We need a two-wheel self-balancing robot base for the catalogue, for colleges and university labs that teach control and then build projects on it. We expect to sell about 300 a year. It works indoors on hard floors, which may be dusty or freshly mopped, and up 1 in 12 ramps. It should carry 5 kg on top (think of a box 100 mm tall), drive at 1.5 m/s and stand still without visible hunting. Two hours on a charge, please, at a mean draw of 60 W.

One person has to carry it, so keep it under 13 kg. Upright, it must fit our carton, which is 550 wide, 250 deep and 300 mm high inside. Cable covers are everywhere in labs, so keep at least 35 mm free under the body, also while it leans to drive. It charges from the charger we already ship: 29.4 V, 2 A, with a 5.5 x 2.5 mm barrel plug. Students add their own computer inside, either a Raspberry Pi (holes 49 x 58 mm) or a Jetson Nano (58 x 86 mm), both M2.5.

They'll be in and out of the electronics all day, so that has to work without tools, and they should be able to read its status with everything closed. There must be a way to stop the motors that doesn't rely on student code. It will get knocked over, and nothing should come open when it does. A lab technician should be able to change a wheel or the battery with hand tools. We have a general workshop for metal and plastics, with winding and electronics benches, and the usual outside suppliers for sheet work, machining, castings, mouldings, pressings, circuit boards and finishing.

The designer's answer:

**What the wheels have to do**

I start with the load on the floor. I allow 11 kg for the robot, so with 5 kg on top it weighs 16 kg, or 157 N. A 1 in 12 ramp takes 157/12 = 13 N, and a quick correction at 2 m/s² to catch the balance takes another 32 N. That makes 45 N, or 4.5 N m at a 100 mm wheel radius, shared by two wheels.

Balance asks for more. About 7 kg of the robot leans with the body, with its centre perhaps 60 mm above the axle, an estimate still to be tested. The payload's centre is 221 mm above the axle. Together they give 4.1 + 10.8 = 14.9 N m times the sine of the lean: 3.9 N m at 15° and 9.6 N m at 40°. I rate each wheel at 5 N m, with 10 N m at peak. Even 40° is then within the rated torque of the pair, and that is where I let the software give up. This holds only while the body's centre is no more than 68 mm above the axle, so its height must be measured before release.

Wheel size follows from the floor clearance. At 15° of lean, the lowest point is the edge of a screw head under the base, 47 mm below the axle. A 200 mm tyre leaves 53 mm. A 150 mm tyre would leave 28 mm and fail. I choose a solid 200 x 50 scooter tyre, which can't go flat.

**A drive without play**

A small geared motor inside the body would give the torque. But half a degree of gear play is 0.9 mm at the tyre, and a balancing robot crosses that play all the time when it stands still. It would also take up room in the box. So I drive the wheels directly, with the motor in the hub.

A common scooter hub motor has only three Hall sensors. With 15 pole pairs they give 90 steps a turn, or 7 mm of travel per step, which is too coarse for standing still. I therefore build the motor around a magnetic encoder of 1024 lines. Its two channels give 4096 counts, or 0.15 mm each.

The stator is 94 mm across and 25 mm long, with 27 teeth inside 30 magnets and an air gap of 0.5 mm. At 5 N m the gap carries 5/(2π x 0.047² x 0.025) = 14 kPa, a modest figure for a magnet motor. The winding's heat at that torque isn't shown and has to be tested on the bench. Each robot needs 100 laminations, so 30,000 a year, and that justifies a progressive die. The sheets are 0.5 mm electrical steel with bonding varnish, baked into a stack. The rim, covers, rotor ring, carrier and axle are turned, because their bores and seats must run true to keep that gap.

The wheel is held from its inner side only, so nothing stands outside it. A 6003 bearing in the inner cover locates the wheel both ways, and a 6001 in the outer cover is preloaded by a wave washer. The axle is 17 mm C45 steel with a 9 mm bore. Three phase wires and a sensor lead, 2.2 to 2.4 mm thick, leave through it and never twist.

For a bad bump I put five times its share of the full weight, 390 N, on one wheel, and 80 N sideways at the floor. The axle's flat begins about 43.5 mm from the tyre's middle, just inside the clamp. There, 17 + 8 = 25 N m on a section modulus of about 370 mm³ gives some 68 MPa, well below C45's yield of about 305 MPa, even if the notch at the flat's end trebles it.

The clamp is a bored aluminium block and a cap that presses on the axle's flat. Four M6 screws at 5 N m pull with about 4.2 kN each, 16.7 kN in all. The flat is 10.9 mm wide, so the cap would only tilt at 16.7 kN x 5.45 mm = 91 N m, against the motor's 10 N m. The screws come from below, so a technician can reach them with the body closed.

**Everything in one row under a lid**

The charger fixes seven lithium cells in series, 25.9 V nominal. One string of 3 Ah would hold 78 Wh and last 1.3 hours. Two strings hold 25.9 x 6 = 155 Wh, which is 2.6 hours at 60 W. Cells of 2.6 Ah have the same size, but would give only 2.2 hours when new and 1.8 hours when aged to 80%.

I could stack battery, driver and boards on top of each other. That would bury the battery. In a row between the wheels each unit can be reached from above, and the top stays at 271 mm. The battery stands on the left, the driver on the right and the boards between them. Battery and driver bridge the axle clamps, each on two brackets.

The computer goes on the plate above the battery, which is tapped for both hole patterns and has 58 mm of height below the rim. The status display sits on top of the controller, under a smoked window.

The base is a 4 mm aluminium plate that carries the wheels, the battery and the electronics, so these can be wired with no walls in the way. The shell is a 2 mm aluminium strip, rolled at four corners and closed by one welded seam. At 300 a year, laser cutting and bending need no tooling of their own. Its axle slots are open at the bottom, so it lifts off with the wheels in place, after six M4 screws are taken out from below. The decks end 78 mm from the middle and the shell's tabs reach in to 81 mm, so the tabs pass them.

The lid has to open without tools and stay shut in a fall. Eight magnetic catches of 6 N hold 48 N. The lid is 1 mm steel, because aluminium wouldn't be held, and weighs about 0.49 kg with its window, or 4.8 N. In 2 mm steel the margin would halve. It lies 0.5 mm below the shell's edge, so the edge meets the floor first, and a finger hole lifts it.

**Stopping it**

A latching two-pole button carries the supply itself. Beside it, a slide switch is wired through the carrier board's copper to the driver's enable input. If the switch is open or a wire comes off, both motors stop, whatever the processor does. All panel fittings sit above the top of the tyre, where fingers are clear of it.

**Putting it together and taking it apart**

Each wheel is built as a unit. The magnets pull hard, so the rotor is lowered over the stator on a guided press. The blocks go on the base with their foam seals, the axles slide in and are clamped, and then come brackets, boards, driver and battery. The shell drops over all of it, and its button, switch and charging leads are plugged in through the top.

To change the battery, the technician opens the lid, takes off any computer, unplugs the pack and removes four screws. The plate above the pack is 10 mm longer than the rim's opening is wide, so it is tilted to come out. To change a wheel, its leads are freed at the driver. On the left they are also clipped to the floor under the boards, so there the shell comes off first. Then the clamp is loosened and the axle drawn out. Ramps on the cap let the new one slide in.

**Check against the brief**

- Carton: met, 477 x 200 x 271 mm upright in 550 x 250 x 300 mm.
- Mass: met by estimate, 11 kg of 13, without the skids and the braking resistor; to be weighed with both.
- Payload of 5 kg: the motors and axles carry it. The thin lid's sag is to be tested. The base plate may yield beside the clamps in a bad bump, which puts 390 N x 80 mm + 80 N x 81 mm = 38 N m there. Its stress has to be worked out, and the plate stiffened if that is too high. A loose load would drop when the robot tips, so two 25 mm straps with hand buckles are to come in the box. They loop through slots in the shell's front and back walls, on either side of the window. Their hold in a fall is to be tested. A load placed over the window hides the display.
- Speed: met. 1.5 m/s is 143 rpm of the rated 400, and the rest is reserve for catching balance.
- Ramp: met for torque, 4.5 N m of 10 with a quick correction included. With no load on top, the climb takes 108/12 x 0.1 = 0.9 N m, and the body has to lean about 13° to balance that, or 17° if its centre is only 45 mm above the axle.
- Standing still: to be tested.
- Clearance: met on the flat and on a steady climb. At 15° of lean the flat leaves 53 mm. On the ramp the slope adds 5°, which leaves about 46 mm, or 43 mm at 17° of lean, and 35 mm is reached only at 29° to the floor. The skids, once fitted, will come down to 35 mm sooner, at about 25°, as 155 x sin 25° = 66 mm. A body 10 mm lower on its axles would leave about 36 mm on the ramp, and two more degrees would go below 35 mm. Accelerating up the ramp is to be tested, and the software must limit the driving lean there to 20° for the skids' sake.
- Two hours: met by capacity, 2.6 h with a new pack. At 80% the pack should still give 155 x 0.8 / 60 = 2.1 h, which a run with an aged pack must confirm.
- Charger: met, as 7 x 4.2 V = 29.4 V, and the 5.5 x 2.5 mm socket and the pack's charge port take 3 A for its 2 A. Both computers: met for space and supply. The computer needs its own 5 V converter, and a two-pole outlet on the carrier board feeds it with battery voltage. With the battery low, at 21 V, a 20 W computer draws about 1.1 A and the boards 0.4 A, within the branch's 2 A.
- Access without tools: met for the electronics. Lifting off the whole shell takes a key.
- Status with the lid shut: met, but the display lies nearly 70 mm below the window and reads only from above.
- Stop without software: met for the motors, but a safe stop is missed. The body then falls over, since there is no caster or brake. Skids 155 mm before and behind the axle, at its height, must catch it, as 155 x sin 40° = 100 mm. They must come off for the carton, and be tested at full speed and load, and also on the ramp, where an empty robot puts little weight on them and may roll away. Their shape, and a fixing that takes the blow without bending the shell or the base, have to be worked out.
- Staying shut when knocked over: the catches hold ten times the lid's weight at their nominal pull. The fall itself is to be tested.
- Wheel and battery changes with hand tools: met.
- Dust and wet floors: the hubs have a lip seal and sealed bearings, to be tested. A foam plate on each clamp's outer end closes the axle slot, which would otherwise let in what the wheel throws up. The lid's gap, the finger hole, the strap slots and two spare screw holes by the switch stay open, so the body is not splash-proof. Grip isn't shown: a quick correction needs a friction of 32/157 = 0.2, or 45/157 = 0.29 on the ramp. It must be measured on wet and dusty floors, and the software's corrections kept within it.
- 300 a year: the processes suit it. Cost is not worked out.

Two electrical faults remain open. There is no precharge, so the button's contacts take the driver's inrush and may weld. A precharge circuit has to be worked out. Braking feeds the pack with no resistor, and the pack's overcharge cut-off covers only its charge port. The driver is set to coast only at 33 V, or 4.7 V a cell. That is above the fuses' 32 V rating and too late to protect a full battery, and the robot would then lose its balance. Safe braking on a full battery is therefore missed. A braking resistor, switched in just above the charger's 29.4 V, must take this energy; its power, place and cooling have to be worked out.

The model that follows doesn't have the skids, the braking resistor, the precharge or the straps yet. All must be in it before we release the robot for sale.

design.py (build123d, millimetres) builds the pieces and their assembly, and ends with product, the parts list, where each made piece names the folder of its shop programs. Its other words: bodies: what moves as one, the first standing still; joins: how the copies of a body hold; joints: a tree, each at 0 in the pose drawn; holds_by: the pair that keeps a setting, or hand, or load; loose: taken away before the rest moves; rolls: how it runs on the floor; cables: drawn only; order: each copy with the way it comes from, and how far; show: about six seconds of the product at work; along: threaded on before the wire is fixed; carries: the load of its use; yearly: how many are made in a year; spec: the ratings, loads, sizes and flows of such a product; drives: what moves each axis; tools: tool points with their payload; balances: it walks, flies, swims or balances; tolerances: datums, sizes and fits that matter, by piece. Part 1 of 2:

FILE: design.py
"""Two-wheel self-balancing robot base with brushless hub motors."""
import math

from build123d import *


# ---- Stance
TYRE_R = 100
WHEEL_X = 208  # from the middle to each tyre's mid-plane
CLEARANCE = 79  # floor to base plate
TOP = 271

# ---- Shell, rim and lid
SHELL_L, SHELL_W, SHELL_H, SHELL_R, SHELL_T = 350, 190, 190, 27, 2
SHELL_Z = TOP - SHELL_H
AXLE_SLOT = 24  # open downward, so that the shell lifts off over the axles
STRAP_SLOT, STRAP_PITCH, STRAP_ROWS, STRAP_Z = (28, 4), 90, 12, TOP - 23  # two 25 mm straps loop round the bridges between the rows, clear of the window
PANEL_GAP, WELD_GAP = 0.7, 0.1
LID_T, LID_SUNK = 1, 0.5  # light and sunk, so that its magnets keep it when the body tips over
LID_Z = TOP - LID_SUNK - LID_T
WINDOW_L, WINDOW_W, WINDOW_Y = 46, 44, 13
PANE_LAP, PANE_T = 6, 2  # bonded under the lid
FINGER_D, FINGER_Y = 20, -34
CATCH_L, CATCH_W, CATCH_H, CATCH_PITCH = 20, 10, 4, 10
RIM_T, RIM_WIDE, RIM_CORNER = 4, 20, 8
RIM_TOP = LID_Z - CATCH_H
CATCH_X, CATCH_Y = 102, 47
RIM_MID_X, RIM_MID_Y = SHELL_L / 2 - SHELL_T - RIM_WIDE / 2, SHELL_W / 2 - SHELL_T - RIM_WIDE / 2
CATCHES = [(i * CATCH_X, j * RIM_MID_Y, 0) for i in (-1, 1) for j in (-1, 1)] + [(i * RIM_MID_X, j * CATCH_Y, 90) for i in (-1, 1) for j in (-1, 1)]
SPARE_CATCHES = [(0, j * RIM_MID_Y, 0) for j in (-1, 1)]
TAB_L, TAB_W, TAB_T, TAB_HOLE, TAB_PITCH = 30, 12, 6, 7, 120
TAB_Y = SHELL_W / 2 - SHELL_T - TAB_HOLE
TABS = [(i * TAB_PITCH, j * TAB_Y) for i in (-1, 0, 1) for j in (-1, 1)]

# ---- Fittings in the right end wall
FITTING_Y, FITTING_Z = 45, 239
BUTTON_D, BEZEL_D, BEZEL_H, BUTTON_FACE_D, BUTTON_TRAVEL = 22, 25, 2.6, 18, 2.5
BUTTON_THREAD, BUTTON_DEPTH, BUTTON_POLE, BUTTON_PLUG_END = 13, 20, 5, 38
SOCKET_D, SOCKET_FLATS, SOCKET_DEPTH, SOCKET_MOUTH, SOCKET_BOOT = 12, 11, 14, 6.3, 10  # takes a 5.5 x 2.5 barrel plug
CAP_RING_T, KNOB_OUT, SWITCH_EAR = 1, 2, 2
SWITCH_Z, SWITCH_SLOT, SWITCH_PITCH, SWITCH_SPARE_PITCH, SWITCH_TRAVEL, SWITCH_DEPTH = 245, (8, 5), 17, 28, 3, 12

# ---- Base and axle clamps
BASE_T = 4
DECK_Z = CLEARANCE + BASE_T
BLOCK_X, BLOCK_L, BLOCK_W, BLOCK_HOLES = 148, 40, 44, (24, 30)
AXLE_D, AXLE_FLAT, CLAMP_GAP, CLAMP_T = 17, 6.5, 1, 15
RAMP_H, RAMP_ANGLE = 2, 30  # on the cap's ends, and where the axle's flat runs out
RAMP_L = RAMP_H / math.tan(math.radians(RAMP_ANGLE))
BLOCK_AXIS = TYRE_R - DECK_Z
BLOCK_H = BLOCK_AXIS + AXLE_FLAT - CLAMP_GAP
BLOCK_BORE = AXLE_D + 0.02
WALL_SEAL_T, WALL_SEAL_H = SHELL_L / 2 - SHELL_T - BLOCK_X - BLOCK_L / 2, 37  # it fills the room between block and shell, and covers the axle slot
DOWEL_D, DOWEL_L, DOWEL_IN, DOWEL_HOLE, DOWEL_TIGHT, DOWEL_SLIP = 4, 10, 6.5, 7.5, 3.98, 4.1
CLIP_Y, CLIP_XS, CLIP_D, CLIP_T, CLIP_REACH = -34, (-55, -10), 6, 1.2, 12
MAIN_FUSE_X, BRANCH_FUSE_X, FUSE_Y, FUSE_L, FUSE_H, FUSE_EAR = -36, 12, -69, 32, 16, 13
WALL_CLIP_X, WALL_CLIP_Z, WALL_CLIP_OUT, CHARGE_LEAD_D = 15, 160, 4.5, 5

# ---- Battery and driver, each on two brackets above a clamp
BATTERY_X, DRIVER_X = -117, 110
DECK_HOLES = (58, 141)
DECK_L, DECK_W, DECK_T, BEND_R = 156, 73, 2, 2
BRACKET_H, BRACKET_FLANGE = 55, 22
BRACKET_HOLE = DECK_HOLES[1] / 2 - (DECK_L / 2 - BRACKET_FLANGE)
SHELF_Z = DECK_Z + BRACKET_H
LIP_L, LIP_H, LIP_RELIEF = 110, 20, 2.5
POST_L, POST_SLEEVE = 60, (8, 11)  # the sleeves keep the pack off the posts
BATTERY_L, BATTERY_W, BATTERY_H = 131, 68, 44.5  # fourteen 18650 cells
POWER_PORT, CHARGE_PORT, XT60, XT30 = (-54, 34), (54, 20), (16, 8), (10, 5)  # y and height of the ports
BATTERY_Z = SHELF_Z + DECK_T + (POST_L - BATTERY_H) / 2
PAD_L, PAD_W, PAD_T, PAD_R = 120, 38, 11, 4  # squeezed by 30%; the upper one lies between the computers' holes
BATTERY_COVER_T, BATTERY_COVER_Z = 3, SHELF_Z + DECK_T + POST_L
PLUG_L = 16
PI_HOLES, JETSON_HOLES, JETSON_Y = (49, 58), (58, 86), 11  # Raspberry Pi and Jetson Nano patterns, M2.5
DRIVER_L, DRIVER_W, DRIVER_H, DRIVER_CASE, DRIVER_FLANGE = 150, 97, 31, 132, 3
TERMINAL_Z, TERMINAL_PITCH, TERMINAL_OUT = 14, 7.62, 14
PHASE_YS, SENSOR_YS, SUPPLY_Y = (11, 36), (-27, -11), -50  # left motor first
BUS_X, BUS_Z, BUS_PITCH, BUS_H, TERMINAL_DEPTH = 8, 18, 3.81, 11, 1.8  # a terminal's depth is in pitches

# ---- Boards
PCB_T, HEADER_PITCH, SOCKET_H, HEADER_BAR = 1.6, 2.54, 8.5, 2.5
CARRIER_AT, CARRIER_SIZE, CARRIER_HOLES, CARRIER_POST = (-20, -7), (96, 100), (88, 92), 30  # this brings the display under the window
BOARD_DECK_W, BOARD_DECK_NOTCH = 100, (58, 18)  # the notch leaves the main fuse free
BOARD_BRACKETS_Y, BOARD_BRACKETS_SPAN = 12, 58  # behind the left motor's leads
CARRIER_Z = SHELF_Z + DECK_T + CARRIER_POST
CONTROLLER_AT, CONTROLLER_SIZE, CONTROLLER_HOLES, CONTROLLER_POST = (10, 20), 56, 48, 12  # its place on the carrier
STACK_X, STACK_PINS = 24, 10
RADIO_AT, RADIO_PINS = (-29, 38), 6
WIRE_PLUGS = {"supply": (30, -43, 2), "enable": (16, -43, 3), "bus": (0, -43, 4), "computer": (-16, -43, 2)}  # x, y and poles of the XH plugs
XH_PITCH, XH_H = 2.5, 10
DISPLAY_AT, DISPLAY_SIZE, DISPLAY_HOLES, DISPLAY_HEADER_Y, DISPLAY_T = (3, 12), 27, 23, 12, 1.2
DISPLAY_POST = SOCKET_H + HEADER_BAR
DISPLAY_POSTS = [(DISPLAY_AT[0] + i * DISPLAY_HOLES / 2, DISPLAY_AT[1] - DISPLAY_HOLES / 2) for i in (-1, 1)]

# ---- Tyre. In the wheel, z runs outward along the axle from the tyre's mid-plane, and x up
CROWN = [(TYRE_R, 0), (98, 10), (94, 16.5), (89, 21.2), (84, 24.5)]  # radius and z, from the crown to the shoulder's edge
WALL = [(76, 24), (75.4, 25), (74, 25), (73, 24)]  # the raised ring
BEAD_R, BEAD_Z = 63, 21
TYRE_BORE_R, TYRE_LEAD_IN = 59, 1.5  # when free: the rim stretches it by 1.7%
PITCHES, GROOVE_MOUTH, GROOVE_FLOOR, TREAD_PHASE = 24, 2.4, 1.2, 2
SWEPT_GROOVE = [(0, 11), (5.5, 15), (10.5, 28), (15, 50), (17.5, 75), (19, 100)]  # degrees round the wheel, percent of the way down the side
SHOULDER_GROOVE = [(10, 62), (10.8, 81), (11.5, 100)]
LINK_GROOVE = [(5.5, 66), (9.5, 61), (12.5, 54)]
BARB_GROOVE = [(12, 34), (14.5, 30), (16.5, 25)]
TREAD = [(SWEPT_GROOVE, PITCHES, 1.8), (SHOULDER_GROOVE, PITCHES, 1.6), (LINK_GROOVE, PITCHES // 2, 1.1), (BARB_GROOVE, PITCHES, 1.1)]  # path, count, depth

# ---- Rotor
RIM_R, RIM_HALF = 60, 18  # the seat of a solid 200 x 50 scooter tyre
OUTER_PILOT_R, RIM_BORE_R, INNER_PILOT_R = 54, 53.5, 52  # the rim's three bores: outer cover, rotor ring, inner cover
COVER_R, COVER_Z, SPIGOT_Z, SPIGOT_IN_R, SPIGOT_PLAY = 62.8, 21.5, 15, 50, 0.03
OUTER_SPIGOT_R, INNER_SPIGOT_R = OUTER_PILOT_R - SPIGOT_PLAY, INNER_PILOT_R - SPIGOT_PLAY
COVER_SCREWS, COVER_SCREW_R, COVER_SINK, RIM_TAP, RIM_DRILL, WHEEL_TURN = 6, 57, 0.3, 8.5, 11, 10
DOME_FOOT_R, DOME_TOP_R, DOME_Z = 52, 48.5, 30.2
DOME_ROOM = [(SPIGOT_IN_R, 19.5), (48.5, 23), (45, 27)]  # radius and floor of the steps inside; the middle one clears the Hall sensors' solder joints
LABEL_D, LABEL_T = 93, 0.3
RING_IN_R, RING_HALF, RING_LIP_R, RING_PRESS = 50, 14, 49, 0.045
MAGNETS, MAGNET_T, GLUE = 30, 2.5, 0.03
MAGNET_ARC = 360 / MAGNETS - math.degrees(GLUE / RING_IN_R)  # they butt and fill the ring, which sets the pole pitch
OUTER_BEARING, OUTER_BEARING_Z, OUTER_BOSS_R, WAVE_H = (12, 17.1, 28, 8), 17.5, 17.5, 1.4  # 6001: bore, inner ring, outside, width
INNER_BEARING, INNER_BEARING_Z, INNER_BOSS_R = (AXLE_D, 22.8, 35, 10), -20.5, 21  # 6003
BEARING_PRESS, JOURNAL_PLAY = 0.02, 0.02  # the outer rings turn against the load and are tight, the inner rings slide
INNER_SEAT_R, POCKET_R = (INNER_BEARING[2] - BEARING_PRESS) / 2, (OUTER_BEARING[2] - BEARING_PRESS) / 2
COLLAR_Z = INNER_BEARING_Z + INNER_BEARING[3]
BORE_CLIP_GROOVE, BORE_CLIP_SLOT, BORE_CLIP_T, BORE_CLIP_EDGE = 37, 1.6, 1.5, 3  # DIN 472
INNER_BOSS_Z = COLLAR_Z + BORE_CLIP_SLOT + BORE_CLIP_EDGE
SEAL_D, SEAL_W, SEAL_Z, LAND_D, SEAL_BOSS_Z = 30, 7, -22, 27, -29.4
INNER_WEB_Z, INNER_CONE = -18.6, (22, -24.5)
TARGET_R, TARGET_Z, TARGET_T, TARGET_SEAT_R = 21, 21, 4, 19.5  # the encoder's ring is read on its rim, and may stand 1 off along the axle
LEAD_IN = 0.5

# ---- Stator and axle
TEETH, STATOR_R, TIP_R, SLOT_R, YOKE_R, TOOTH_W, SLOT_MOUTH, SLOT_FILLET = 27, 47, 44.5, 30, 25, 4.2, 2.2, 0.5
SHEETS, SHEET_T = 50, 0.5  # with its bonding varnish
STACK_HALF = SHEETS * SHEET_T / 2
NIB_R, NIB_AT = 4, 27.5  # the round key between carrier and laminations
HALL_SLOTS, HALL_W, HALL_T, HALL_LEAD_R = (3, 6, 9), 4.1, 1.5, 45.6
HALL_ANGLES = [(k + 0.5) * 360 / TEETH for k in HALL_SLOTS]
HALL_BOARD_RS, HALL_BOARD_ARC, HALL_BOARD_T, HALL_PLUG_R = (30, 47), 96, 1, 37
INSULATOR_T, INSULATOR_RS, LINER = 1, (27, 45), 0.2
COIL_RS, COIL_WIDTHS, COIL_Z = (30.6, 43.6), (6.8, 9.6), 17
HUB_Z, HUB_END_Z, HUB_FLANGE_R, HUB_CUP_R, STACK_PRESS, HUB_PRESS = 14, -13.5, 26.5, 22, 0.06, 0.04
WIRE_WINDOW_X, WIRE_WINDOW = 17, (14, 9)
READER_X, READER_PITCH, READER_EAR, READER_TAP, READER_DRILL = -19, 19, 2, 5.5, 7.5
READER_DEPTH, READER_GAP = 7, 0.5  # it reads from 0.1 to 1, and is set against a gauge ring on the journal
AXLE_END_Z, AXLE_BORE, AXLE_BORE_Z, COLLAR_D, NECK_D = -82, 9, -1, 22, 16
SHANK_D, JOURNAL_D, SHOULDER_Z = AXLE_D - JOURNAL_PLAY, OUTER_BEARING[0] - JOURNAL_PLAY, OUTER_BEARING_Z - WAVE_H
FLAT_END_Z = BLOCK_X + BLOCK_L / 2 - WHEEL_X - RAMP_L
NOSE_D = 14.9  # the seal's lead-in, DIN 3760
NOSE_Z = AXLE_END_Z + (SHANK_D - NOSE_D) / 2 * RAMP_L / RAMP_H
AXLE_TIP_Z = OUTER_BEARING_Z + OUTER_BEARING[3]
RELIEF_D, RELIEF_Z = 24, AXLE_TIP_Z + 1  # the outer cover touches its bearing's outer ring only
WIRE_EXIT = (8.4, 8, 3.2)  # length, width and corner of the opening in the collar
SLEEVE_T, BUSH_T, BUSH_PLAY = 0.25, 0.7, 0.05
KEY_W, KEY_L, KEY_DEEP, KEY_TOP = 5, 12, 3, 10.8  # DIN 6885
CIRCLIP_GROOVE, CIRCLIP_SLOT, CIRCLIP_T = 16.2, 1.1, 1  # DIN 471

# ---- Fasteners
CLEAR = {2: 2.4, 2.5: 2.9, 3: 3.4, 4: 4.5, 6: 6.6}
TAP_DRILL = {2: 1.6, 2.5: 2.05, 3: 2.5, 4: 3.3, 6: 5}
PITCH = {2: 0.4, 3: 0.5, 4: 0.7, 6: 1}
SINK_D = {2: 4.48, 3: 6.72}  # ISO 10642
CLINCH_HOLE = 5.4  # M4 self-clinching nut

UP, DOWN = (Align.CENTER, Align.CENTER, Align.MIN), (Align.CENTER, Align.CENTER, Align.MAX)


def grid(dx, dy, x=0, y=0):
    return [(x + i * dx / 2, y + j * dy / 2) for i in (-1, 1) for j in (-1, 1)]


def polar(r, degrees):
    return r * math.cos(math.radians(degrees)), r * math.sin(math.radians(degrees))


def catch_holes(catches):
    return [(x + dx, y + dy) for x, y, turn in catches for dx, dy in (polar(i * CATCH_PITCH / 2, turn) for i in (-1, 1))]


def shell_outline(inset):
    """The shell's outside, set in all round."""
    with BuildSketch() as outline:
        RectangleRounded(SHELL_L - 2 * inset, SHELL_W - 2 * inset, SHELL_R - inset)
    return outline.sketch


def half_section(corners):
    """The section of a round piece, from corners (radius, z); a third number chamfers that corner, or rounds it if negative."""
    with BuildSketch(Plane.XZ) as section:
        Polygon(*[corner[:2] for corner in corners], align=None)
        for r, z, size in (corner for corner in corners if len(corner) == 3):
            vertex = section.vertices().sort_by_distance((r, z, 0))[0]
            chamfer(vertex, size) if size > 0 else fillet(vertex, -size)
    return section.sketch


def tapped_hole(d, tap, drill):
    """A blind thread from z = 0 downward, with its pilot hole and the drill's point."""
    core = TAP_DRILL[d] / 2
    with BuildPart() as hole:
        revolve(half_section([(0, 0), (d / 2, 0), (d / 2, -tap), (core, -tap), (core, -drill), (0, -drill - 0.6 * core)]), Axis.Z)
    return hole.part


def sector(inner, outer, degrees):
    """Part of a ring, even about the x axis."""
    with BuildSketch() as part:
        Circle(outer)
        Circle(inner, mode=Mode.SUBTRACT)
        Polygon((0, 0), polar(3 * outer, -degrees / 2), polar(3 * outer, degrees / 2), align=None, mode=Mode.INTERSECT)
    return part.sketch


# ======== Body

SWITCH_SCREWS = [(i * SWITCH_PITCH / 2, SWITCH_Z - SHELL_Z) for i in (-1, 1)]


def end_wall_openings():
    """Holes for button, slide switch and charging socket: y across, and the height above the shell's lower edge."""
    with BuildSketch() as openings:
        with Locations((FITTING_Y, FITTING_Z - SHELL_Z)):
            Circle(SOCKET_D / 2 + 0.2)
            Rectangle(2 * SOCKET_D, SOCKET_FLATS + 0.4, mode=Mode.INTERSECT)
        with Locations((-FITTING_Y, FITTING_Z - SHELL_Z)):
            Circle(BUTTON_D / 2 + 0.25)
        with Locations((0, SWITCH_Z - SHELL_Z)):
            RectangleRounded(*SWITCH_SLOT, 0.5)
            with GridLocations(SWITCH_SPARE_PITCH, 0, 2, 1):
                Circle(CLEAR[2.5] / 2)
    return openings.sketch


def make_shell():
    """One strip, rolled at four corners and welded above the left axle's slot."""
    with BuildPart() as shell:
        with BuildSketch():
            add(shell_outline(0))
            add(shell_outline(SHELL_T), mode=Mode.SUBTRACT)
        extrude(amount=SHELL_H)
        with BuildSketch(Plane.YZ):
            SlotCenterToCenter(2 * (TYRE_R - SHELL_Z), AXLE_SLOT, rotation=90)
        extrude(amount=SHELL_L, both=True, mode=Mode.SUBTRACT)
        with BuildSketch(Plane.XZ):
            with Locations((0, STRAP_Z - SHELL_Z)):
                with GridLocations(STRAP_PITCH, STRAP_ROWS, 2, 2):
                    SlotOverall(*STRAP_SLOT)
        extrude(amount=SHELL_W, both=True, mode=Mode.SUBTRACT)
        with BuildSketch(Plane.YZ):
            add(end_wall_openings())
        extrude(amount=SHELL_L, mode=Mode.SUBTRACT)
        with Locations(Plane.YZ.offset(SHELL_L / 2)):
            with Locations(*SWITCH_SCREWS):
                CounterSinkHole(CLEAR[2] / 2, SINK_D[2] / 2, 2 * SHELL_T, 90)
    return shell.part


def make_top_rim():
    with BuildPart() as rim:
        with BuildSketch():
            add(shell_outline(SHELL_T + WELD_GAP))
            RectangleRounded(2 * RIM_MID_X - RIM_WIDE, 2 * RIM_MID_Y - RIM_WIDE, RIM_CORNER, mode=Mode.SUBTRACT)
        extrude(amount=RIM_T)
        with Locations(*catch_holes(CATCHES + SPARE_CATCHES)):
            Hole(3 / 2)  # M3
    return rim.part


def make_shell_tab():
    """A welding jig holds tabs and top rim at their heights in the shell."""
    with BuildPart() as tab:
        with BuildSketch() as plate:
            with Locations((0, TAB_HOLE - TAB_W / 2)):
                Rectangle(TAB_L, TAB_W)
            fillet(plate.vertices().group_by(Axis.Y)[0], 4)
        extrude(amount=TAB_T)
        Hole(4 / 2)  # M4
    return tab.part


def make_lid():
    with BuildPart() as lid:
        with BuildSketch():
            add(shell_outline(SHELL_T + PANEL_GAP))
            with Locations((0, WINDOW_Y)):
                RectangleRounded(WINDOW_L, WINDOW_W, 0.6, mode=Mode.SUBTRACT)
            with Locations((0, FINGER_Y)):
                Circle(FINGER_D / 2, mode=Mode.SUBTRACT)
        extrude(amount=LID_T)
    return lid.part


def make_window():
    with BuildPart() as pane:
        with BuildSketch():
            RectangleRounded(WINDOW_L + 2 * PANE_LAP, WINDOW_W + 2 * PANE_LAP, 3)
        extrude(amount=PANE_T)
    return pane.part


BLOCK_SCREWS = [p for i in (-1, 1) for p in grid(*BLOCK_HOLES, i * BLOCK_X)]
BLOCK_DOWELS = [(i * BLOCK_X, j * BLOCK_HOLES[1] / 2) for i in (-1, 1) for j in (-1, 1)]
BRACKET_PAIRS = [(BATTERY_X, 0, DECK_HOLES[1]), (DRIVER_X, 0, DECK_HOLES[1]), (CARRIER_AT[0], BOARD_BRACKETS_Y, BOARD_BRACKETS_SPAN)]  # middle, and span of the screws
BRACKET_SCREWS = [p for x, y, span in BRACKET_PAIRS for p in grid(DECK_HOLES[0], span, x, y)]
BOARD_DECK_SCREWS = BRACKET_SCREWS[-4:]
CLIP_SCREWS = [(x, CLIP_Y - CLIP_REACH) for x in CLIP_XS] + [(MAIN_FUSE_X, FUSE_Y + FUSE_EAR)]
BRANCH_FUSE_SCREW = (BRANCH_FUSE_X, FUSE_Y + FUSE_EAR)
CARRIER_POSTS = grid(*CARRIER_HOLES, *CARRIER_AT)


def make_base_plate():
    """It nests in the shell and stands 2 proud of its lower edge."""
    with BuildPart() as plate:
        extrude(shell_outline(SHELL_T + PANEL_GAP), BASE_T)
        for d, places in ((6, BLOCK_SCREWS), (4, TABS + BRACKET_SCREWS + CLIP_SCREWS)):
            with Locations(*places):
                Hole(CLEAR[d] / 2)
        with Locations(*BLOCK_DOWELS):
            Hole(DOWEL_SLIP / 2)
    return plate.part


def make_axle_block():
    """The axle's flat stands proud of the top, so that the cap squeezes it into the bore."""
    with BuildPart() as block:
        Box(BLOCK_L, BLOCK_W, BLOCK_H, align=UP)
        with BuildSketch(Plane.YZ):
            with Locations((0, BLOCK_AXIS)):
                Circle(BLOCK_BORE / 2)
        extrude(amount=BLOCK_L, both=True, mode=Mode.SUBTRACT)
        with Locations(Location((BLOCK_L / 2, 0, BLOCK_AXIS), (0, 90, 0))):
            Cone(AXLE_D / 2 - LEAD_IN, AXLE_D / 2 + LEAD_IN, 2 * LEAD_IN, align=DOWN, mode=Mode.SUBTRACT)
        with GridLocations(*BLOCK_HOLES, 2, 2):
            Hole(CLEAR[6] / 2)
        with GridLocations(0, BLOCK_HOLES[1], 1, 2):
            Cylinder(DOWEL_TIGHT / 2, DOWEL_HOLE, align=UP, mode=Mode.SUBTRACT)
    return block.part


def make_axle_cap():
    """Four screws draw it down from under the base plate, with 5 N m each. The axle lifts the loose cap by its ramp, and stops against it."""
    end = BLOCK_L / 2
    with BuildPart() as cap:
        with BuildSketch(Plane.XZ):
            Polygon((end - RAMP_L, 0), (end, RAMP_H), (end, CLAMP_T), (-end, CLAMP_T), (-end, RAMP_H), (RAMP_L - end, 0), align=None)
        extrude(amount=BLOCK_W / 2, both=True)
        with GridLocations(*BLOCK_HOLES, 2, 2):
            Hole(6 / 2)  # M6
    return cap.part


def channel_section(wide, high):
    """A U of sheet, open toward +y, with its back on y = 0."""
    with BuildSketch() as section:
        RectangleRounded(wide, 2 * high + 4 * BEND_R + 4 * DECK_T, BEND_R + DECK_T, align=(Align.CENTER, Align.MIN))
        with Locations((0, DECK_T)):
            RectangleRounded(wide - 2 * DECK_T, 3 * high, BEND_R, align=(Align.CENTER, Align.MIN), mode=Mode.SUBTRACT)
        Rectangle(wide, high, align=(Align.CENTER, Align.MIN), mode=Mode.INTERSECT)
    return section.sketch


def make_deck_bracket():
    with BuildPart() as bracket:
        with BuildSketch(Plane.ZY):
            add(channel_section(BRACKET_H, BRACKET_FLANGE))
        extrude(amount=DECK_W / 2, both=True)
        with Locations(*[(i * DECK_HOLES[0] / 2, BRACKET_HOLE) for i in (-1, 1)]):
            Hole(CLINCH_HOLE / 2)
    return bracket.part


def deck_outline():
    with BuildSketch() as deck:
        RectangleRounded(DECK_W, DECK_L, 3)
        with GridLocations(*DECK_HOLES, 2, 2):
            Circle(CLEAR[4] / 2, mode=Mode.SUBTRACT)
    return deck.sketch


def tray_floor():
    """The flat part of the tray, with a round-ended relief at both ends of each lip."""
    back = BEND_R + DECK_T
    with BuildSketch() as floor:
        add(deck_outline())
        with GridLocations(DECK_W, 0, 2, 1):
            Rectangle(2 * back, LIP_L, mode=Mode.SUBTRACT)
        with GridLocations(DECK_W, LIP_L + LIP_RELIEF, 2, 2):
            SlotCenterToCenter(2 * back + DECK_T, LIP_RELIEF, mode=Mode.SUBTRACT)
    return floor.sketch


def make_battery_tray():
    with BuildPart() as tray:
        extrude(tray_floor(), DECK_T)
        with BuildSketch(Plane.XZ):
            add(channel_section(DECK_W, LIP_H))
        extrude(amount=LIP_L / 2, both=True)
    return tray.part


COMPUTER_HOLES = grid(*PI_HOLES) + grid(*JETSON_HOLES, 0, JETSON_Y)


def make_battery_cover():
    """A computer's standoffs screw in from above; a 6 mm stud ends over 4 mm short of the pack."""
    with BuildPart() as cover:
        extrude(deck_outline(), BATTERY_COVER_T)
        with Locations(*COMPUTER_HOLES):
            Hole(2.5 / 2)  # M2.5
    return cover.part


def make_battery_pad():
    with BuildPart() as pad:
        with BuildSketch():
            RectangleRounded(PAD_W, PAD_L, PAD_R)
        extrude(amount=PAD_T)
    return pad.part


def make_board_deck():
    """The floor between battery and driver, about the robot's middle."""
    with BuildPart() as deck:
        with BuildSketch() as outline:
            with Locations((CARRIER_AT[0], 0)):
                Rectangle(BOARD_DECK_W, DECK_L)
            with Locations((CARRIER_AT[0] - BOARD_DECK_W / 2, -DECK_L / 2)):
                Rectangle(*BOARD_DECK_NOTCH, align=(Align.MIN, Align.MIN), mode=Mode.SUBTRACT)
            fillet(outline.vertices(), 3)
        extrude(amount=DECK_T)
        for d, places in ((4, [*BOARD_DECK_SCREWS, BRANCH_FUSE_SCREW]), (3, CARRIER_POSTS)):
            with Locations(*places):
                Hole(CLEAR[d] / 2)
    return deck.part


def make_carrier_board():
    with BuildPart() as board:
        with BuildSketch():
            RectangleRounded(*CARRIER_SIZE, 3)
        extrude(amount=PCB_T)
        with Locations(*grid(*CARRIER_HOLES), *grid(CONTROLLER_HOLES, CONTROLLER_HOLES, *CONTROLLER_AT)):
            Hole(3.2 / 2)
    return board.part


def make_controller_board():
    with BuildPart() as board:
        with BuildSketch():
            RectangleRounded(CONTROLLER_SIZE, CONTROLLER_SIZE, 3)
        extrude(amount=PCB_T)
        with GridLocations(CONTROLLER_HOLES, CONTROLLER_HOLES, 2, 2):
            Hole(3.2 / 2)
        with Locations(*DISPLAY_POSTS):
            Hole(2.2 / 2)
    return board.part


# ======== Wheel: what turns

RIM_STEPS = [(OUTER_PILOT_R, RING_HALF + LEAD_IN), (RIM_BORE_R, RING_HALF), (RIM_BORE_R, -RING_HALF), (INNER_PILOT_R, -RING_HALF)]


def make_wheel_rim():
    """The rotor ring passes the outer cover's pilot with room to spare, and stops on a shoulder."""
    hole = tapped_hole(3, RIM_TAP, RIM_DRILL)
    with BuildPart() as rim:
        revolve(half_section([(OUTER_PILOT_R, RIM_HALF, LEAD_IN), *RIM_STEPS, (INNER_PILOT_R, -RIM_HALF, LEAD_IN), (RIM_R, -RIM_HALF, LEAD_IN), (RIM_R, RIM_HALF, LEAD_IN)]), Axis.Z)
        for face in (Plane.XY.offset(RIM_HALF), Plane.XY.rotated((180, 0, 0)).offset(RIM_HALF)):
            with Locations(face):
                with PolarLocations(COVER_SCREW_R, COVER_SCREWS):
                    add(hole, mode=Mode.SUBTRACT)
    return rim.part


def make_rotor_ring():
    """The magnets' back iron; they stand on its lip. Its seat is knurled, since the warm rim grows by more than the press."""
    outer = RIM_BORE_R + RING_PRESS
    with BuildPart() as ring:
        revolve(half_section([(RING_LIP_R, -RING_HALF), (outer, -RING_HALF, LEAD_IN), (outer, RING_HALF, LEAD_IN), (RING_IN_R, RING_HALF, LEAD_IN),
                              (RING_IN_R, -STACK_HALF), (RING_LIP_R, -STACK_HALF)]), Axis.Z)
    return ring.part


def make_magnet():
    with BuildPart() as magnet:
        extrude(sector(RING_IN_R - MAGNET_T, RING_IN_R - GLUE, MAGNET_ARC), STACK_HALF, both=True)
    return magnet.part


def sunk_hole():
    """For an M3 countersunk screw, which lies a little below the face at z = 0."""
    mouth, bore = SINK_D[3] / 2 + COVER_SINK, CLEAR[3] / 2
    with BuildPart() as hole:
        revolve(half_section([(0, 0), (mouth, 0), (bore, bore - mouth), (bore, -6), (0, -6)]), Axis.Z)
    return hole.part


OUTER_COVER_FACE = [(0, DOME_Z), (DOME_TOP_R, DOME_Z, -2), (DOME_FOOT_R, COVER_Z, -2), (COVER_R, COVER_Z, -1)]
INNER_COVER_FACE = [(INNER_BOSS_R - 1, SEAL_BOSS_Z, -1), (*INNER_CONE, -2), (DOME_FOOT_R, -COVER_Z), (COVER_R, -COVER_Z, -1)]


def make_outer_cover():
    (wide_r, wide_z), (hall_r, hall_z), (deep_r, deep_z) = DOME_ROOM
    hole = sunk_hole()
    with BuildPart() as cover:
        revolve(half_section([*OUTER_COVER_FACE, (COVER_R, RIM_HALF), (OUTER_SPIGOT_R, RIM_HALF), (OUTER_SPIGOT_R, SPIGOT_Z, LEAD_IN),
                              (wide_r, SPIGOT_Z), (wide_r, wide_z), (hall_r, wide_z), (hall_r, hall_z), (deep_r, hall_z), (deep_r, deep_z),
                              (TARGET_SEAT_R, deep_z), (TARGET_SEAT_R, TARGET_Z + TARGET_T), (OUTER_BOSS_R, TARGET_Z + TARGET_T), (OUTER_BOSS_R, OUTER_BEARING_Z),
                              (POCKET_R, OUTER_BEARING_Z, LEAD_IN), (POCKET_R, AXLE_TIP_Z), (RELIEF_D / 2, AXLE_TIP_Z), (RELIEF_D / 2, RELIEF_Z), (0, RELIEF_Z)]), Axis.Z)
        with Locations((0, 0, COVER_Z)):
            with PolarLocations(COVER_SCREW_R, COVER_SCREWS):
                add(hole, mode=Mode.SUBTRACT)
    return cover.part


def make_inner_cover():
    """Its bearing locates the wheel both ways, between a shoulder and a circlip."""
    hole, groove, clip_z = sunk_hole(), BORE_CLIP_GROOVE / 2, COLLAR_Z + BORE_CLIP_SLOT
    with BuildPart() as cover:
        revolve(half_section([(SEAL_D / 2, SEAL_BOSS_Z, LEAD_IN), *INNER_COVER_FACE,
                              (COVER_R, -RIM_HALF), (INNER_SPIGOT_R, -RIM_HALF), (INNER_SPIGOT_R, -SPIGOT_Z, LEAD_IN), (SPIGOT_IN_R, -SPIGOT_Z), (SPIGOT_IN_R, INNER_WEB_Z),
                              (INNER_BOSS_R, INNER_WEB_Z), (INNER_BOSS_R, INNER_BOSS_Z, LEAD_IN), (INNER_SEAT_R, INNER_BOSS_Z, LEAD_IN),
                              (INNER_SEAT_R, clip_z), (groove, clip_z), (groove, COLLAR_Z), (INNER_SEAT_R, COLLAR_Z), (INNER_SEAT_R, INNER_BEARING_Z),
                              (LAND_D / 2, INNER_BEARING_Z), (LAND_D / 2, SEAL_Z), (SEAL_D / 2, SEAL_Z)]), Axis.Z)
        with Locations(Location((0, 0, -COVER_Z), (180, 0, 0))):
            with PolarLocations(COVER_SCREW_R, COVER_SCREWS):
                add(hole, mode=Mode.SUBTRACT)
    return cover.part


def make_hub_label():
    with BuildPart() as label:
        Cylinder(LABEL_D / 2, LABEL_T, align=UP)
    return label.part


# ======== Wheel: what stands

def slot_outline(root, tooth, tip, corner=SLOT_FILLET):
    """The room between two teeth, on the x axis."""
    with BuildSketch() as slot:
        add(sector(root, tip, 360 / TEETH))
        with PolarLocations(0, 2, -180 / TEETH, 720 / TEETH):
            Rectangle(2 * tip, tooth, align=(Align.MIN, Align.CENTER), mode=Mode.SUBTRACT)
        fillet(slot.vertices(), corner)
    return slot.sketch


def stator_star(inner, root, tooth, tip, outer):
    """A ring of T-shaped teeth with rounded slots."""
    with BuildSketch() as slot:
        add(slot_outline(root, tooth, tip))
        with Locations((tip, 0)):
            Rectangle(2 * (outer - tip + 1), SLOT_MOUTH)
    with BuildSketch() as star:
        Circle(outer)
        Circle(inner, mode=Mode.SUBTRACT)
        with PolarLocations(0, TEETH, 180 / TEETH):
            add(slot.sketch, mode=Mode.SUBTRACT)
    return star.sketch


def make_lamination():
    with BuildPart() as sheet:
        with BuildSketch():
            add(stator_star(YOKE_R, SLOT_R, TOOTH_W, TIP_R, STATOR_R))
            with Locations(*[Location(polar(STATOR_R, a), a) for a in HALL_ANGLES]):
                Rectangle(2 * (HALL_T + 0.1), HALL_W + 0.2, mode=Mode.SUBTRACT)  # grooves for the Hall sensors
            add(nib())
        extrude(amount=SHEET_T)
    return sheet.part


def nib():
    with BuildSketch() as key:
        with Locations((-NIB_AT, 0)):
            Circle(NIB_R - 0.1)
        Circle(YOKE_R + 1, mode=Mode.INTERSECT)
    return key.sketch


def make_slot_insulator():
    with BuildPart() as insulator:
        extrude(stator_star(INSULATOR_RS[0], SLOT_R, TOOTH_W + 2 * LINER, TIP_R - 0.5, INSULATOR_RS[1]), INSULATOR_T)
    return insulator.part


def make_slot_liner():
    """Folded paper, open at the slot's mouth and shut in between the two insulators."""
    with BuildPart() as liner:
        with BuildSketch():
            add(slot_outline(SLOT_R, TOOTH_W, TIP_R))
            add(slot_outline(SLOT_R + LINER, TOOTH_W + 2 * LINER, TIP_R - LINER, SLOT_FILLET - LINER), mode=Mode.SUBTRACT)
            with Locations((TIP_R, 0)):
                Rectangle(SLOT_MOUTH, SLOT_MOUTH, mode=Mode.SUBTRACT)
        extrude(amount=STACK_HALF, both=True)
    return liner.part


def make_winding():
    """27 coils in star, three times AaABbBCcC, with their jumpers in a ring on the inner side. Their ends are pressed to height."""
    end = STACK_HALF + INSULATOR_T
    with BuildPart() as coil:
        for r, wide in zip(COIL_RS, COIL_WIDTHS):
            with BuildSketch(Plane.YZ.offset(r)):
                RectangleRounded(wide, 2 * COIL_Z, 2.5)
        loft(ruled=True)
        Box(4 * STATOR_R, TOOTH_W + 2 * LINER, 2 * end, mode=Mode.SUBTRACT)
    with BuildPart() as winding:
        revolve(half_section([(SLOT_R - 2, -end), (SLOT_R + 1.5, -end), (SLOT_R + 1.5, -end - 2.5), (SLOT_R - 2, -end - 2.5)]), Axis.Z)
        with PolarLocations(0, TEETH):
            add(coil.part)
    return winding.part


def make_stator_carrier():
    """The baked stack is pressed on its knurled seat, up to the flange; the round key sets the Hall sensors' place."""
    bore, seat = (AXLE_D - HUB_PRESS) / 2, YOKE_R + STACK_PRESS / 2
    hole = tapped_hole(2, READER_TAP, READER_DRILL)
    with BuildPart() as carrier:
        revolve(half_section([(bore, 0, LEAD_IN), (HUB_CUP_R, 0), (HUB_CUP_R, HUB_END_Z), (seat, HUB_END_Z, LEAD_IN), (seat, STACK_HALF),
                              (HUB_FLANGE_R, STACK_HALF), (HUB_FLANGE_R, HUB_Z), (bore, HUB_Z)]), Axis.Z)
        with BuildSketch():
            with Locations((WIRE_WINDOW_X, 0)):
                SlotOverall(*WIRE_WINDOW, rotation=90)
            with Locations((-NIB_AT, 0)):
                Circle(NIB_R)
            Rectangle(KEY_TOP, KEY_W, align=(Align.MIN, Align.CENTER))
        extrude(amount=2 * HUB_Z, both=True, mode=Mode.SUBTRACT)
        with Locations(*[(READER_X, j * READER_PITCH / 2, HUB_Z) for j in (-1, 1)]):
            add(hole, mode=Mode.SUBTRACT)
    return carrier.part


def make_axle():
    r, shank, bore, journal, clip_z = AXLE_D / 2, SHANK_D / 2, AXLE_BORE / 2, JOURNAL_D / 2, INNER_BEARING_Z - CIRCLIP_SLOT
    with BuildPart() as axle:
        revolve(half_section([(bore, AXLE_END_Z, LEAD_IN), (NOSE_D / 2, AXLE_END_Z), (shank, NOSE_Z), (shank, clip_z), (CIRCLIP_GROOVE / 2, clip_z), (CIRCLIP_GROOVE / 2, INNER_BEARING_Z),
                              (shank, INNER_BEARING_Z), (shank, COLLAR_Z), (COLLAR_D / 2, COLLAR_Z), (COLLAR_D / 2, 0), (r, 0), (r, HUB_Z),
                              (NECK_D / 2, SHOULDER_Z), (journal, SHOULDER_Z), (journal, AXLE_TIP_Z, LEAD_IN), (0, AXLE_TIP_Z),
                              (0, AXLE_BORE_Z + 0.36 * bore), (bore, AXLE_BORE_Z)]), Axis.Z)
        with BuildSketch(Plane.XZ):  # the flat, and its ramp for the seal's lip
            Polygon((AXLE_FLAT, AXLE_END_Z), (AXLE_FLAT + RAMP_H, AXLE_END_Z), (AXLE_FLAT + RAMP_H, FLAT_END_Z + RAMP_L), (AXLE_FLAT, FLAT_END_Z), align=None)
        extrude(amount=r, both=True, mode=Mode.SUBTRACT)
        with BuildSketch(Plane.YZ.offset(r - KEY_DEEP)):
            with Locations((0, HUB_Z / 2)):
                SlotOverall(KEY_L, KEY_W, rotation=90)
        extrude(amount=r, mode=Mode.SUBTRACT)
        with BuildSketch(Plane.YZ):
            with Locations((0, COLLAR_Z / 2)):
                RectangleRounded(WIRE_EXIT[1], WIRE_EXIT[0], WIRE_EXIT[2])
        extrude(amount=COLLAR_D, mode=Mode.SUBTRACT)
    return axle.part


def make_hall_board():
    with BuildPart() as board:
        with BuildSketch() as outline:
            add(sector(*HALL_BOARD_RS, HALL_BOARD_ARC))
            fillet(outline.vertices(), 1)
        extrude(amount=HALL_BOARD_T)
    return board.part


# ======== Bought parts of the wheel

def crown_line():
    """The tread's section from wall to wall, in the x-z plane."""
    points = [(r, 0, -z) for r, z in CROWN[:0:-1]] + [(r, 0, z) for r, z in CROWN]
    return Edge.make_spline(points)


def groove(path, side, depth):
    """A drafted groove that follows the tread."""
    crown, places, sections = crown_line(), [], []
    for turn, down in path:
        along = 0.5 + side * down / 200
        places.append((crown.position_at(along).rotate(Axis.Z, turn), Vector(0, 1, 0).cross(crown.tangent_at(along)).rotate(Axis.Z, turn)))
    for k, (at, out) in enumerate(places):
        across = out.cross(places[min(k + 1, len(path) - 1)][0] - places[max(k - 1, 0)][0]).normalized()
        mouth, floor = at + out * 0.6, at - out * depth
        sections.append(Wire.make_polygon([mouth + across * GROOVE_MOUTH / 2, floor + across * GROOVE_FLOOR / 2, floor - across * GROOVE_FLOOR / 2, mouth - across * GROOVE_MOUTH / 2]))
    return Solid.make_loft(sections)


def make_tyre():
    """Solid rubber. It is pushed on the knurled rim either way round, and lies between the covers' flanges."""
    side = [CROWN[-1], *WALL, (BEAD_R, BEAD_Z), (BEAD_R, RIM_HALF), (TYRE_BORE_R + TYRE_LEAD_IN, RIM_HALF), (TYRE_BORE_R, RIM_HALF - TYRE_LEAD_IN)]
    with BuildPart() as tyre:
        with BuildSketch(Plane.XZ):
            with BuildLine():
                Polyline(*side, *[(r, -z) for r, z in side[::-1]])
                add(Plane.XZ.to_local_coords(crown_line()))
            make_face()
        revolve(axis=Axis.Z)
        for path, count, depth in TREAD:
            grooves = [groove(path, half, depth) for half in (1, -1)]
            with PolarLocations(0, count, start_angle=TREAD_PHASE):
                add(grooves, mode=Mode.SUBTRACT)
    return tyre.part


def make_bearing_inner(size):
    bore, ring, _, wide = size
    with BuildPart() as inner:
        Cylinder(ring / 2, wide, align=UP)
        Hole(bore / 2)
    return inner.part


def make_bearing_outer(size):
    _, ring, outside, wide = size
    with BuildPart() as outer:
        revolve(half_section([(ring / 2 + 0.1, 0), (outside / 2, 0, 0.3), (outside / 2, wide, 0.3), (ring / 2 + 0.1, wide)]), Axis.Z)
    return outer.part


def make_shaft_seal():
    r, outer = SHANK_D / 2, SEAL_D / 2  # as fitted: its coat is 0.2 larger when free, and its lip 1 smaller
    with BuildPart() as seal:
        revolve(half_section([(r + 1.5, 0), (outer, 0, 0.5), (outer, SEAL_W, 0.5), (outer - 1.8, SEAL_W), (outer - 1.8, 2), (r + 2.2, 2), (r + 2.2, 4),
                              (r + 2.8, 4.6), (r + 2.2, 6), (r + 1, 6), (r, 5), (r + 1.4, 2)]), Axis.Z)
    return seal.part


def make_circlip():
    inner = CIRCLIP_GROOVE / 2
    with BuildPart() as ring:
        with BuildSketch():
            with Locations((0, 0.45)):
                Circle(inner + 1.85)
            with Locations((0, -inner)):
                Rectangle(10, 6.4)
            Circle(inner, mode=Mode.SUBTRACT)
            Rectangle(3.3, 2 * inner, align=(Align.CENTER, Align.MAX), mode=Mode.SUBTRACT)
            with Locations((-3.3, -9.5), (3.3, -9.5)):
                Circle(0.85, mode=Mode.SUBTRACT)  # for the pliers
        extrude(amount=CIRCLIP_T)
    return ring.part


def make_bore_circlip():
    outer, wide, lug, gap = BORE_CLIP_GROOVE / 2, 3.4, 5.4, 6.8
    with BuildPart() as ring:
        with BuildSketch():
            Circle(outer)
            with Locations((0, -0.2 * wide)):
                Circle(outer - 0.8 * wide, mode=Mode.SUBTRACT)
            with PolarLocations(outer - lug / 2, 2, -111, 84):
                Circle(lug / 2 - 0.1)
                Circle(1.25, mode=Mode.SUBTRACT)  # for the pliers
            Rectangle(gap, outer, align=(Align.CENTER, Align.MAX), mode=Mode.SUBTRACT)
        extrude(amount=BORE_CLIP_T)
    return ring.part


def make_wave_washer():
    thick = 0.2
    wave = (WAVE_H - thick) / 2
    rims = [Edge.make_spline([(*polar(d / 2, a), wave + wave * math.cos(math.radians(3 * a))) for a in range(0, 360, 10)], periodic=True) for d in (12.3, 16.8)]
    with BuildPart() as washer:
        extrude(Face.make_surface_from_curves(*rims), amount=thick, dir=(0, 0, 1))
    return washer.part


def make_key():
    with BuildPart() as key:
        with BuildSketch(Plane.YZ):
            SlotOverall(KEY_L, KEY_W, rotation=90)
        extrude(amount=KEY_W)
    return key.part


def make_axle_sleeve():
    """It lines the opening in the collar."""
    length, width, corner = WIRE_EXIT
    with BuildPart() as sleeve:
        with BuildSketch(Plane.YZ.offset(COLLAR_D / 2)):
            RectangleRounded(width, length, corner)
            RectangleRounded(width - 2 * SLEEVE_T, length - 2 * SLEEVE_T, corner - SLEEVE_T, mode=Mode.SUBTRACT)
        extrude(amount=(AXLE_BORE - COLLAR_D) / 2)
    return sleeve.part


def make_window_sleeve():
    with BuildPart() as sleeve:
        with BuildSketch():
            SlotOverall(*WIRE_WINDOW, rotation=90)
            SlotOverall(*[size - 2 * SLEEVE_T for size in WIRE_WINDOW], rotation=90, mode=Mode.SUBTRACT)
        extrude(amount=HUB_Z)
    return sleeve.part


def make_axle_bush():
    r = (AXLE_BORE - BUSH_PLAY) / 2
    with BuildPart() as bush:
        revolve(half_section([(r - BUSH_T, -1.5, -0.6), (r + 1.5, -1.5), (r + 1.5, 0), (r, 0), (r, 6, 0.3), (r - BUSH_T, 6)]), Axis.Z)
    return bush.part


def make_hall_sensor():
    back = STATOR_R - HALL_T - 0.1
    with BuildPart() as sensor:
        with Locations((back, 0, STACK_HALF)):
            Box(HALL_T, HALL_W, 3, align=(Align.MIN, Align.CENTER, Align.MAX))
        with Locations(*[(HALL_LEAD_R, k * HEADER_PITCH / 2, STACK_HALF) for k in (-1, 0, 1)]):
            Box(0.35, 0.4, COIL_Z - STACK_HALF, align=UP)  # the leads go on through the board
    return sensor.part


def make_thermistor():
    with BuildPart() as bead:
        with BuildSketch():
            SlotOverall(6, 2.6)
        extrude(amount=1.6)
    return bead.part


def make_encoder_ring():
    with BuildPart() as ring:
        Cylinder(TARGET_R, TARGET_T, align=UP)
        Hole(OUTER_BOSS_R + GLUE)
    return ring.part


def make_encoder_reader():
    with BuildPart() as reader:
        with BuildSketch():
            SlotCenterToCenter(READER_PITCH, 6, rotation=90)
        extrude(amount=READER_EAR)
        with Locations((-TARGET_R - READER_GAP - READER_X, 0)):
            Box(READER_DEPTH, 12, TARGET_Z + TARGET_T - HUB_Z, align=(Align.MAX, Align.CENTER, Align.MIN))
        with GridLocations(0, READER_PITCH, 1, 2):
            Hole(CLEAR[2] / 2)
    return reader.part


# ======== Bought parts of the body. Panel parts have the wall's outside at z = 0 and y upward

def hexagon(across):
    with BuildSketch() as outline:
        RegularPolygon(across / 2, 6, major_radius=False)
    return outline.sketch


def make_catch():
    with BuildPart() as catch:
        with BuildSketch():
            RectangleRounded(CATCH_L, CATCH_W, 0.8)
        extrude(amount=CATCH_H)
        with Locations(*[(x, y, CATCH_H) for x, y in catch_holes([(0, 0, 0)])]):
            CounterSinkHole(CLEAR[3] / 2, SINK_D[3] / 2 + COVER_SINK, counter_sink_angle=90)
    return catch.part


def make_button_body():
    well = BUTTON_FACE_D / 2 + 0.4
    with BuildPart() as body:
        revolve(half_section([(0, -BUTTON_TRAVEL), (well, -BUTTON_TRAVEL), (well, BEZEL_H), (BEZEL_D / 2, BEZEL_H, 1.5), (BEZEL_D / 2, 0), (BUTTON_D / 2, 0),
                              (BUTTON_D / 2, -BUTTON_THREAD), (BUTTON_D / 2 - 1, -BUTTON_THREAD), (BUTTON_D / 2 - 1, -BUTTON_DEPTH), (0, -BUTTON_DEPTH)]), Axis.Z)
        with Locations(*[(x, y, -BUTTON_DEPTH) for x, y in grid(2 * BUTTON_POLE, 2 * BUTTON_POLE)]):
            Box(4.8, 0.8, 7, align=DOWN)
    return body.part


def make_button_face():
    with BuildPart() as face:
        revolve(half_section([(0, 0), (BUTTON_FACE_D / 2 + 0.3, 0), (BUTTON_FACE_D / 2 + 0.3, BEZEL_H - 1), (BUTTON_FACE_D / 2 - 0.3, BEZEL_H - 1),
                              (BUTTON_FACE_D / 2 - 0.3, BEZEL_H + 0.2, -0.4), (0, BEZEL_H + 0.2)]), Axis.Z)
    return face.part


def make_panel_nut(d, across):
    with BuildPart() as nut:
        extrude(hexagon(across), -3)
        Hole(d / 2)
    return nut.part


def make_button_plug():
    start = BUTTON_THREAD + 1
    body = make_button_body()
    with BuildPart() as plug:
        with BuildSketch(Plane.XY.offset(-start)):
            RectangleRounded(24, 24, 2)
        extrude(amount=start - BUTTON_PLUG_END)
        with Locations((0, 12, -start - 2)):
            Box(8, 4, 12, align=DOWN)  # latch
        add(body, mode=Mode.SUBTRACT)
    return plug.part


def make_charging_socket():
    with BuildPart() as socket:
        Cylinder(SOCKET_D / 2, SOCKET_DEPTH, align=DOWN)
        Box(SOCKET_D, SOCKET_FLATS, 2 * SOCKET_DEPTH, mode=Mode.INTERSECT)
        Cylinder(6.9, 2, align=UP)
        with Locations((0, 0, 2)):
            Hole(SOCKET_MOUTH / 2, 10)
        with Locations((0, 0, -8)):
            Cylinder(1.2, 6, align=UP)
        with Locations((0, 0, -SOCKET_DEPTH)):
            Cone(3.2, 4.5, SOCKET_BOOT, align=DOWN)  # the lead's moulded boot
    return socket.part

def make_socket_cap():
    """A ring under the socket's flange, a looped strap, and the cap with its pull tab."""
    seat = CAP_RING_T + 2
    with BuildPart() as cap:
        with BuildSketch(Plane.YZ):
            with Locations((-10.5, 4)):
                Circle(4)
                Circle(3.1, mode=Mode.SUBTRACT)
            with Locations((-9, 0)):
                Rectangle(4, CAP_RING_T, align=(Align.CENTER, Align.MIN))
            with Locations((-6.9, 2)):
                Rectangle(2, 2 * seat - 4, align=(Align.CENTER, Align.CENTER), mode=Mode.SUBTRACT)
        extrude(amount=1.5, both=True)
        Cylinder(8, CAP_RING_T, align=UP)
        Hole(SOCKET_D / 2 + 0.1)
        with BuildSketch(Plane.XY.offset(seat)):
            Circle(7.5)
            with Locations((0, 7)):
                SlotOverall(9, 6, rotation=90)
        extrude(amount=2.5)
        with Locations((0, 0, seat)):
            Cylinder(SOCKET_MOUTH / 2, 3, align=DOWN)
    return cap.part


def make_switch_body():
    with BuildPart() as body:
        with BuildSketch(Plane.XY.offset(-SHELL_T)):
            SlotCenterToCenter(SWITCH_PITCH, 5.6)
        extrude(amount=-SWITCH_EAR)
        with Locations((0, 0, -SHELL_T)):
            Box(12.5, 7, 7, align=DOWN)
            Box(3.6 + SWITCH_TRAVEL, 3.6, 3, align=DOWN, mode=Mode.SUBTRACT)
            with GridLocations(SWITCH_PITCH, 0, 2, 1):
                Hole(2 / 2)  # M2
            with GridLocations(3, 0, 3, 1):
                with Locations((0, 0, -7)):
                    Box(0.5, 1.5, SWITCH_DEPTH - SHELL_T - 7, align=DOWN)
    return body.part


def make_switch_knob():
    with BuildPart() as knob:
        with Locations((-SWITCH_TRAVEL / 2, 0, -SHELL_T - 2.9)):
            Box(3.5, 3.5, 2.9 + SHELL_T + KNOB_OUT, align=UP)
    return knob.part


def make_battery():
    with BuildPart() as pack:
        Box(BATTERY_W, BATTERY_L, BATTERY_H, align=UP)
        fillet(pack.edges().filter_by(Axis.X), 6)
        for port, size in ((POWER_PORT, XT60), (CHARGE_PORT, XT30)):
            with BuildSketch(Plane.YZ.offset(BATTERY_W / 2)):
                with Locations(port):
                    add(xt_outline(*size))
            extrude(amount=-6, mode=Mode.SUBTRACT)
    return pack.part


def make_post_sleeve():
    bore, outside = POST_SLEEVE
    with BuildPart() as sleeve:
        Cylinder(outside / 2, POST_L, align=UP)
        Hole(bore / 2)
    return sleeve.part


def xt_outline(wide, high):
    with BuildSketch() as outline:
        Rectangle(wide, high)
        chamfer(outline.vertices().group_by(Axis.X)[0], high / 4)  # polarised
    return outline.sketch


def make_xt_plug(wide, high):
    with BuildPart() as plug:
        with BuildSketch(Plane.YZ.offset(-6)):
            add(xt_outline(wide, high))
        extrude(amount=6 + PLUG_L)
    return plug.part


def make_fuse_holder():
    with BuildPart() as holder:
        with BuildSketch():
            RectangleRounded(FUSE_L, 12, 2)
        extrude(amount=FUSE_H)
        with BuildSketch():
            with Locations((0, FUSE_EAR / 2)):
                SlotCenterToCenter(FUSE_EAR, 11, rotation=90)
        extrude(amount=2 * CLIP_T)
        with Locations((0, FUSE_EAR)):
            Hole(CLEAR[4] / 2)
        with Locations((0, 0, FUSE_H)):
            Box(14.5, 0.7, 6.5, align=DOWN, mode=Mode.SUBTRACT)
    return holder.part


def make_fuse():
    with BuildPart() as fuse:
        Box(19, 5, 12, align=UP)
        Box(14.5, 0.7, 6.5, align=DOWN)  # ISO 8820-3 blades
    return fuse.part


def make_cable_clip():
    r = CLIP_D / 2 + CLIP_T
    with BuildPart() as clip:
        with BuildSketch(Plane.YZ):
            with Locations((0, r)):
                Circle(r)
            Rectangle(CLIP_REACH + 5, 2 * CLIP_T, align=(Align.MAX, Align.MIN))
            with Locations((0, r)):
                Circle(CLIP_D / 2, mode=Mode.SUBTRACT)
        extrude(amount=5, both=True)
        with Locations((0, -CLIP_REACH)):
            Hole(CLEAR[4] / 2)
    return clip.part


def make_wall_seal():
    """Foam on the axle block's outer end, as fitted: it is 1 thicker when free. The shell slides down over it."""
    with BuildPart() as seal:
        Box(WALL_SEAL_T, BLOCK_W, WALL_SEAL_H, align=(Align.MIN, Align.CENTER, Align.MIN))
        with BuildSketch(Plane.YZ):
            with Locations((0, BLOCK_AXIS)):
                Circle(AXLE_D / 2)
        extrude(amount=WALL_SEAL_T, mode=Mode.SUBTRACT)
    return seal.part


def make_wall_clip():
    """An open clip on an adhesive foot, which lies on y = 0."""
    r = CHARGE_LEAD_D / 2
    with BuildPart() as clip:
        Box(16, WALL_CLIP_OUT - r, 16, align=(Align.CENTER, Align.MAX, Align.CENTER))
        with BuildSketch(Plane.YZ):
            with Locations((-WALL_CLIP_OUT, 0)):
                Circle(r + CLIP_T)
                Circle(r + 0.1, mode=Mode.SUBTRACT)
                Rectangle(2 * r, 1.4 * r, align=(Align.MAX, Align.CENTER), mode=Mode.SUBTRACT)
        extrude(amount=4, both=True)
    return clip.part


def make_driver():
    with BuildPart() as driver:
        Box(DRIVER_W, DRIVER_CASE, DRIVER_H, align=UP)
        fillet(driver.edges().filter_by(Axis.Y).group_by(Axis.Z)[-1], 2)
        with BuildSketch():
            RectangleRounded(DRIVER_W, DRIVER_L, 3)
            with GridLocations(*DECK_HOLES, 2, 2):
                Circle(CLEAR[4] / 2, mode=Mode.SUBTRACT)
        extrude(amount=DRIVER_FLANGE)
        with Locations((DRIVER_W / 2, 0, DRIVER_H / 2)):
            with GridLocations(0, 8, 1, 15):
                Box(3, 3, DRIVER_H - 12, mode=Mode.SUBTRACT)  # vents
    return driver.part


def make_terminal(poles, pitch=TERMINAL_PITCH, out=TERMINAL_OUT):
    """A pluggable screw terminal; it stands on x = 0, and its wires come from -x."""
    high = TERMINAL_DEPTH * pitch
    with BuildPart() as terminal:
        Box(out, poles * pitch, high, align=(Align.MAX, Align.CENTER, Align.CENTER))
        with Locations((-out / 2, 0, high / 2)):
            with GridLocations(0, pitch, 1, poles):
                Hole(0.28 * pitch, 0.2 * pitch)  # screws
        with Locations((-out, 0, 0)):
            with GridLocations(0, pitch, 1, poles):
                Box(1, 0.6 * pitch, 0.8 * pitch, mode=Mode.SUBTRACT)
    return terminal.part


def make_sensor_plug():
    with BuildPart() as plug:
        Box(TERMINAL_OUT, 14, 7, align=(Align.MAX, Align.CENTER, Align.CENTER))
        with Locations((0, 0, 3.5)):
            Box(8, 4, 1.5, align=(Align.MAX, Align.CENTER, Align.MIN))  # latch
    return plug.part


def make_wire_plug(poles):
    with BuildPart() as plug:
        Box((poles + 1) * XH_PITCH, 5.8, 7, align=UP)
        Box(poles * XH_PITCH + 0.7, 4, XH_H, align=UP)
    return plug.part


def make_pin_socket(pins):
    with BuildPart() as socket:
        Box(pins * HEADER_PITCH, HEADER_BAR, SOCKET_H, align=UP)
        with Locations((0, 0, SOCKET_H)):
            with GridLocations(HEADER_PITCH, 0, pins, 1):
                Box(0.64, 0.64, 6.5, align=DOWN, mode=Mode.SUBTRACT)
    return socket.part


def make_pin_header(pins):
    """It hangs under a board, whose underside is z = 0."""
    with BuildPart() as header:
        Box(pins * HEADER_PITCH, HEADER_BAR, HEADER_BAR, align=DOWN)
        with GridLocations(HEADER_PITCH, 0, pins, 1):
            Box(0.64, 0.64, HEADER_BAR + 6, align=DOWN)
    return header.part


def make_display_board():
    header = make_pin_header(4)
    with BuildPart() as board:
        Box(DISPLAY_SIZE, DISPLAY_SIZE + 0.6, DISPLAY_T, align=UP)
        with GridLocations(DISPLAY_HOLES, DISPLAY_HOLES, 2, 2):
            Hole(2.2 / 2)
        with Locations((0, DISPLAY_HEADER_Y)):
            add(header)
    return board.part
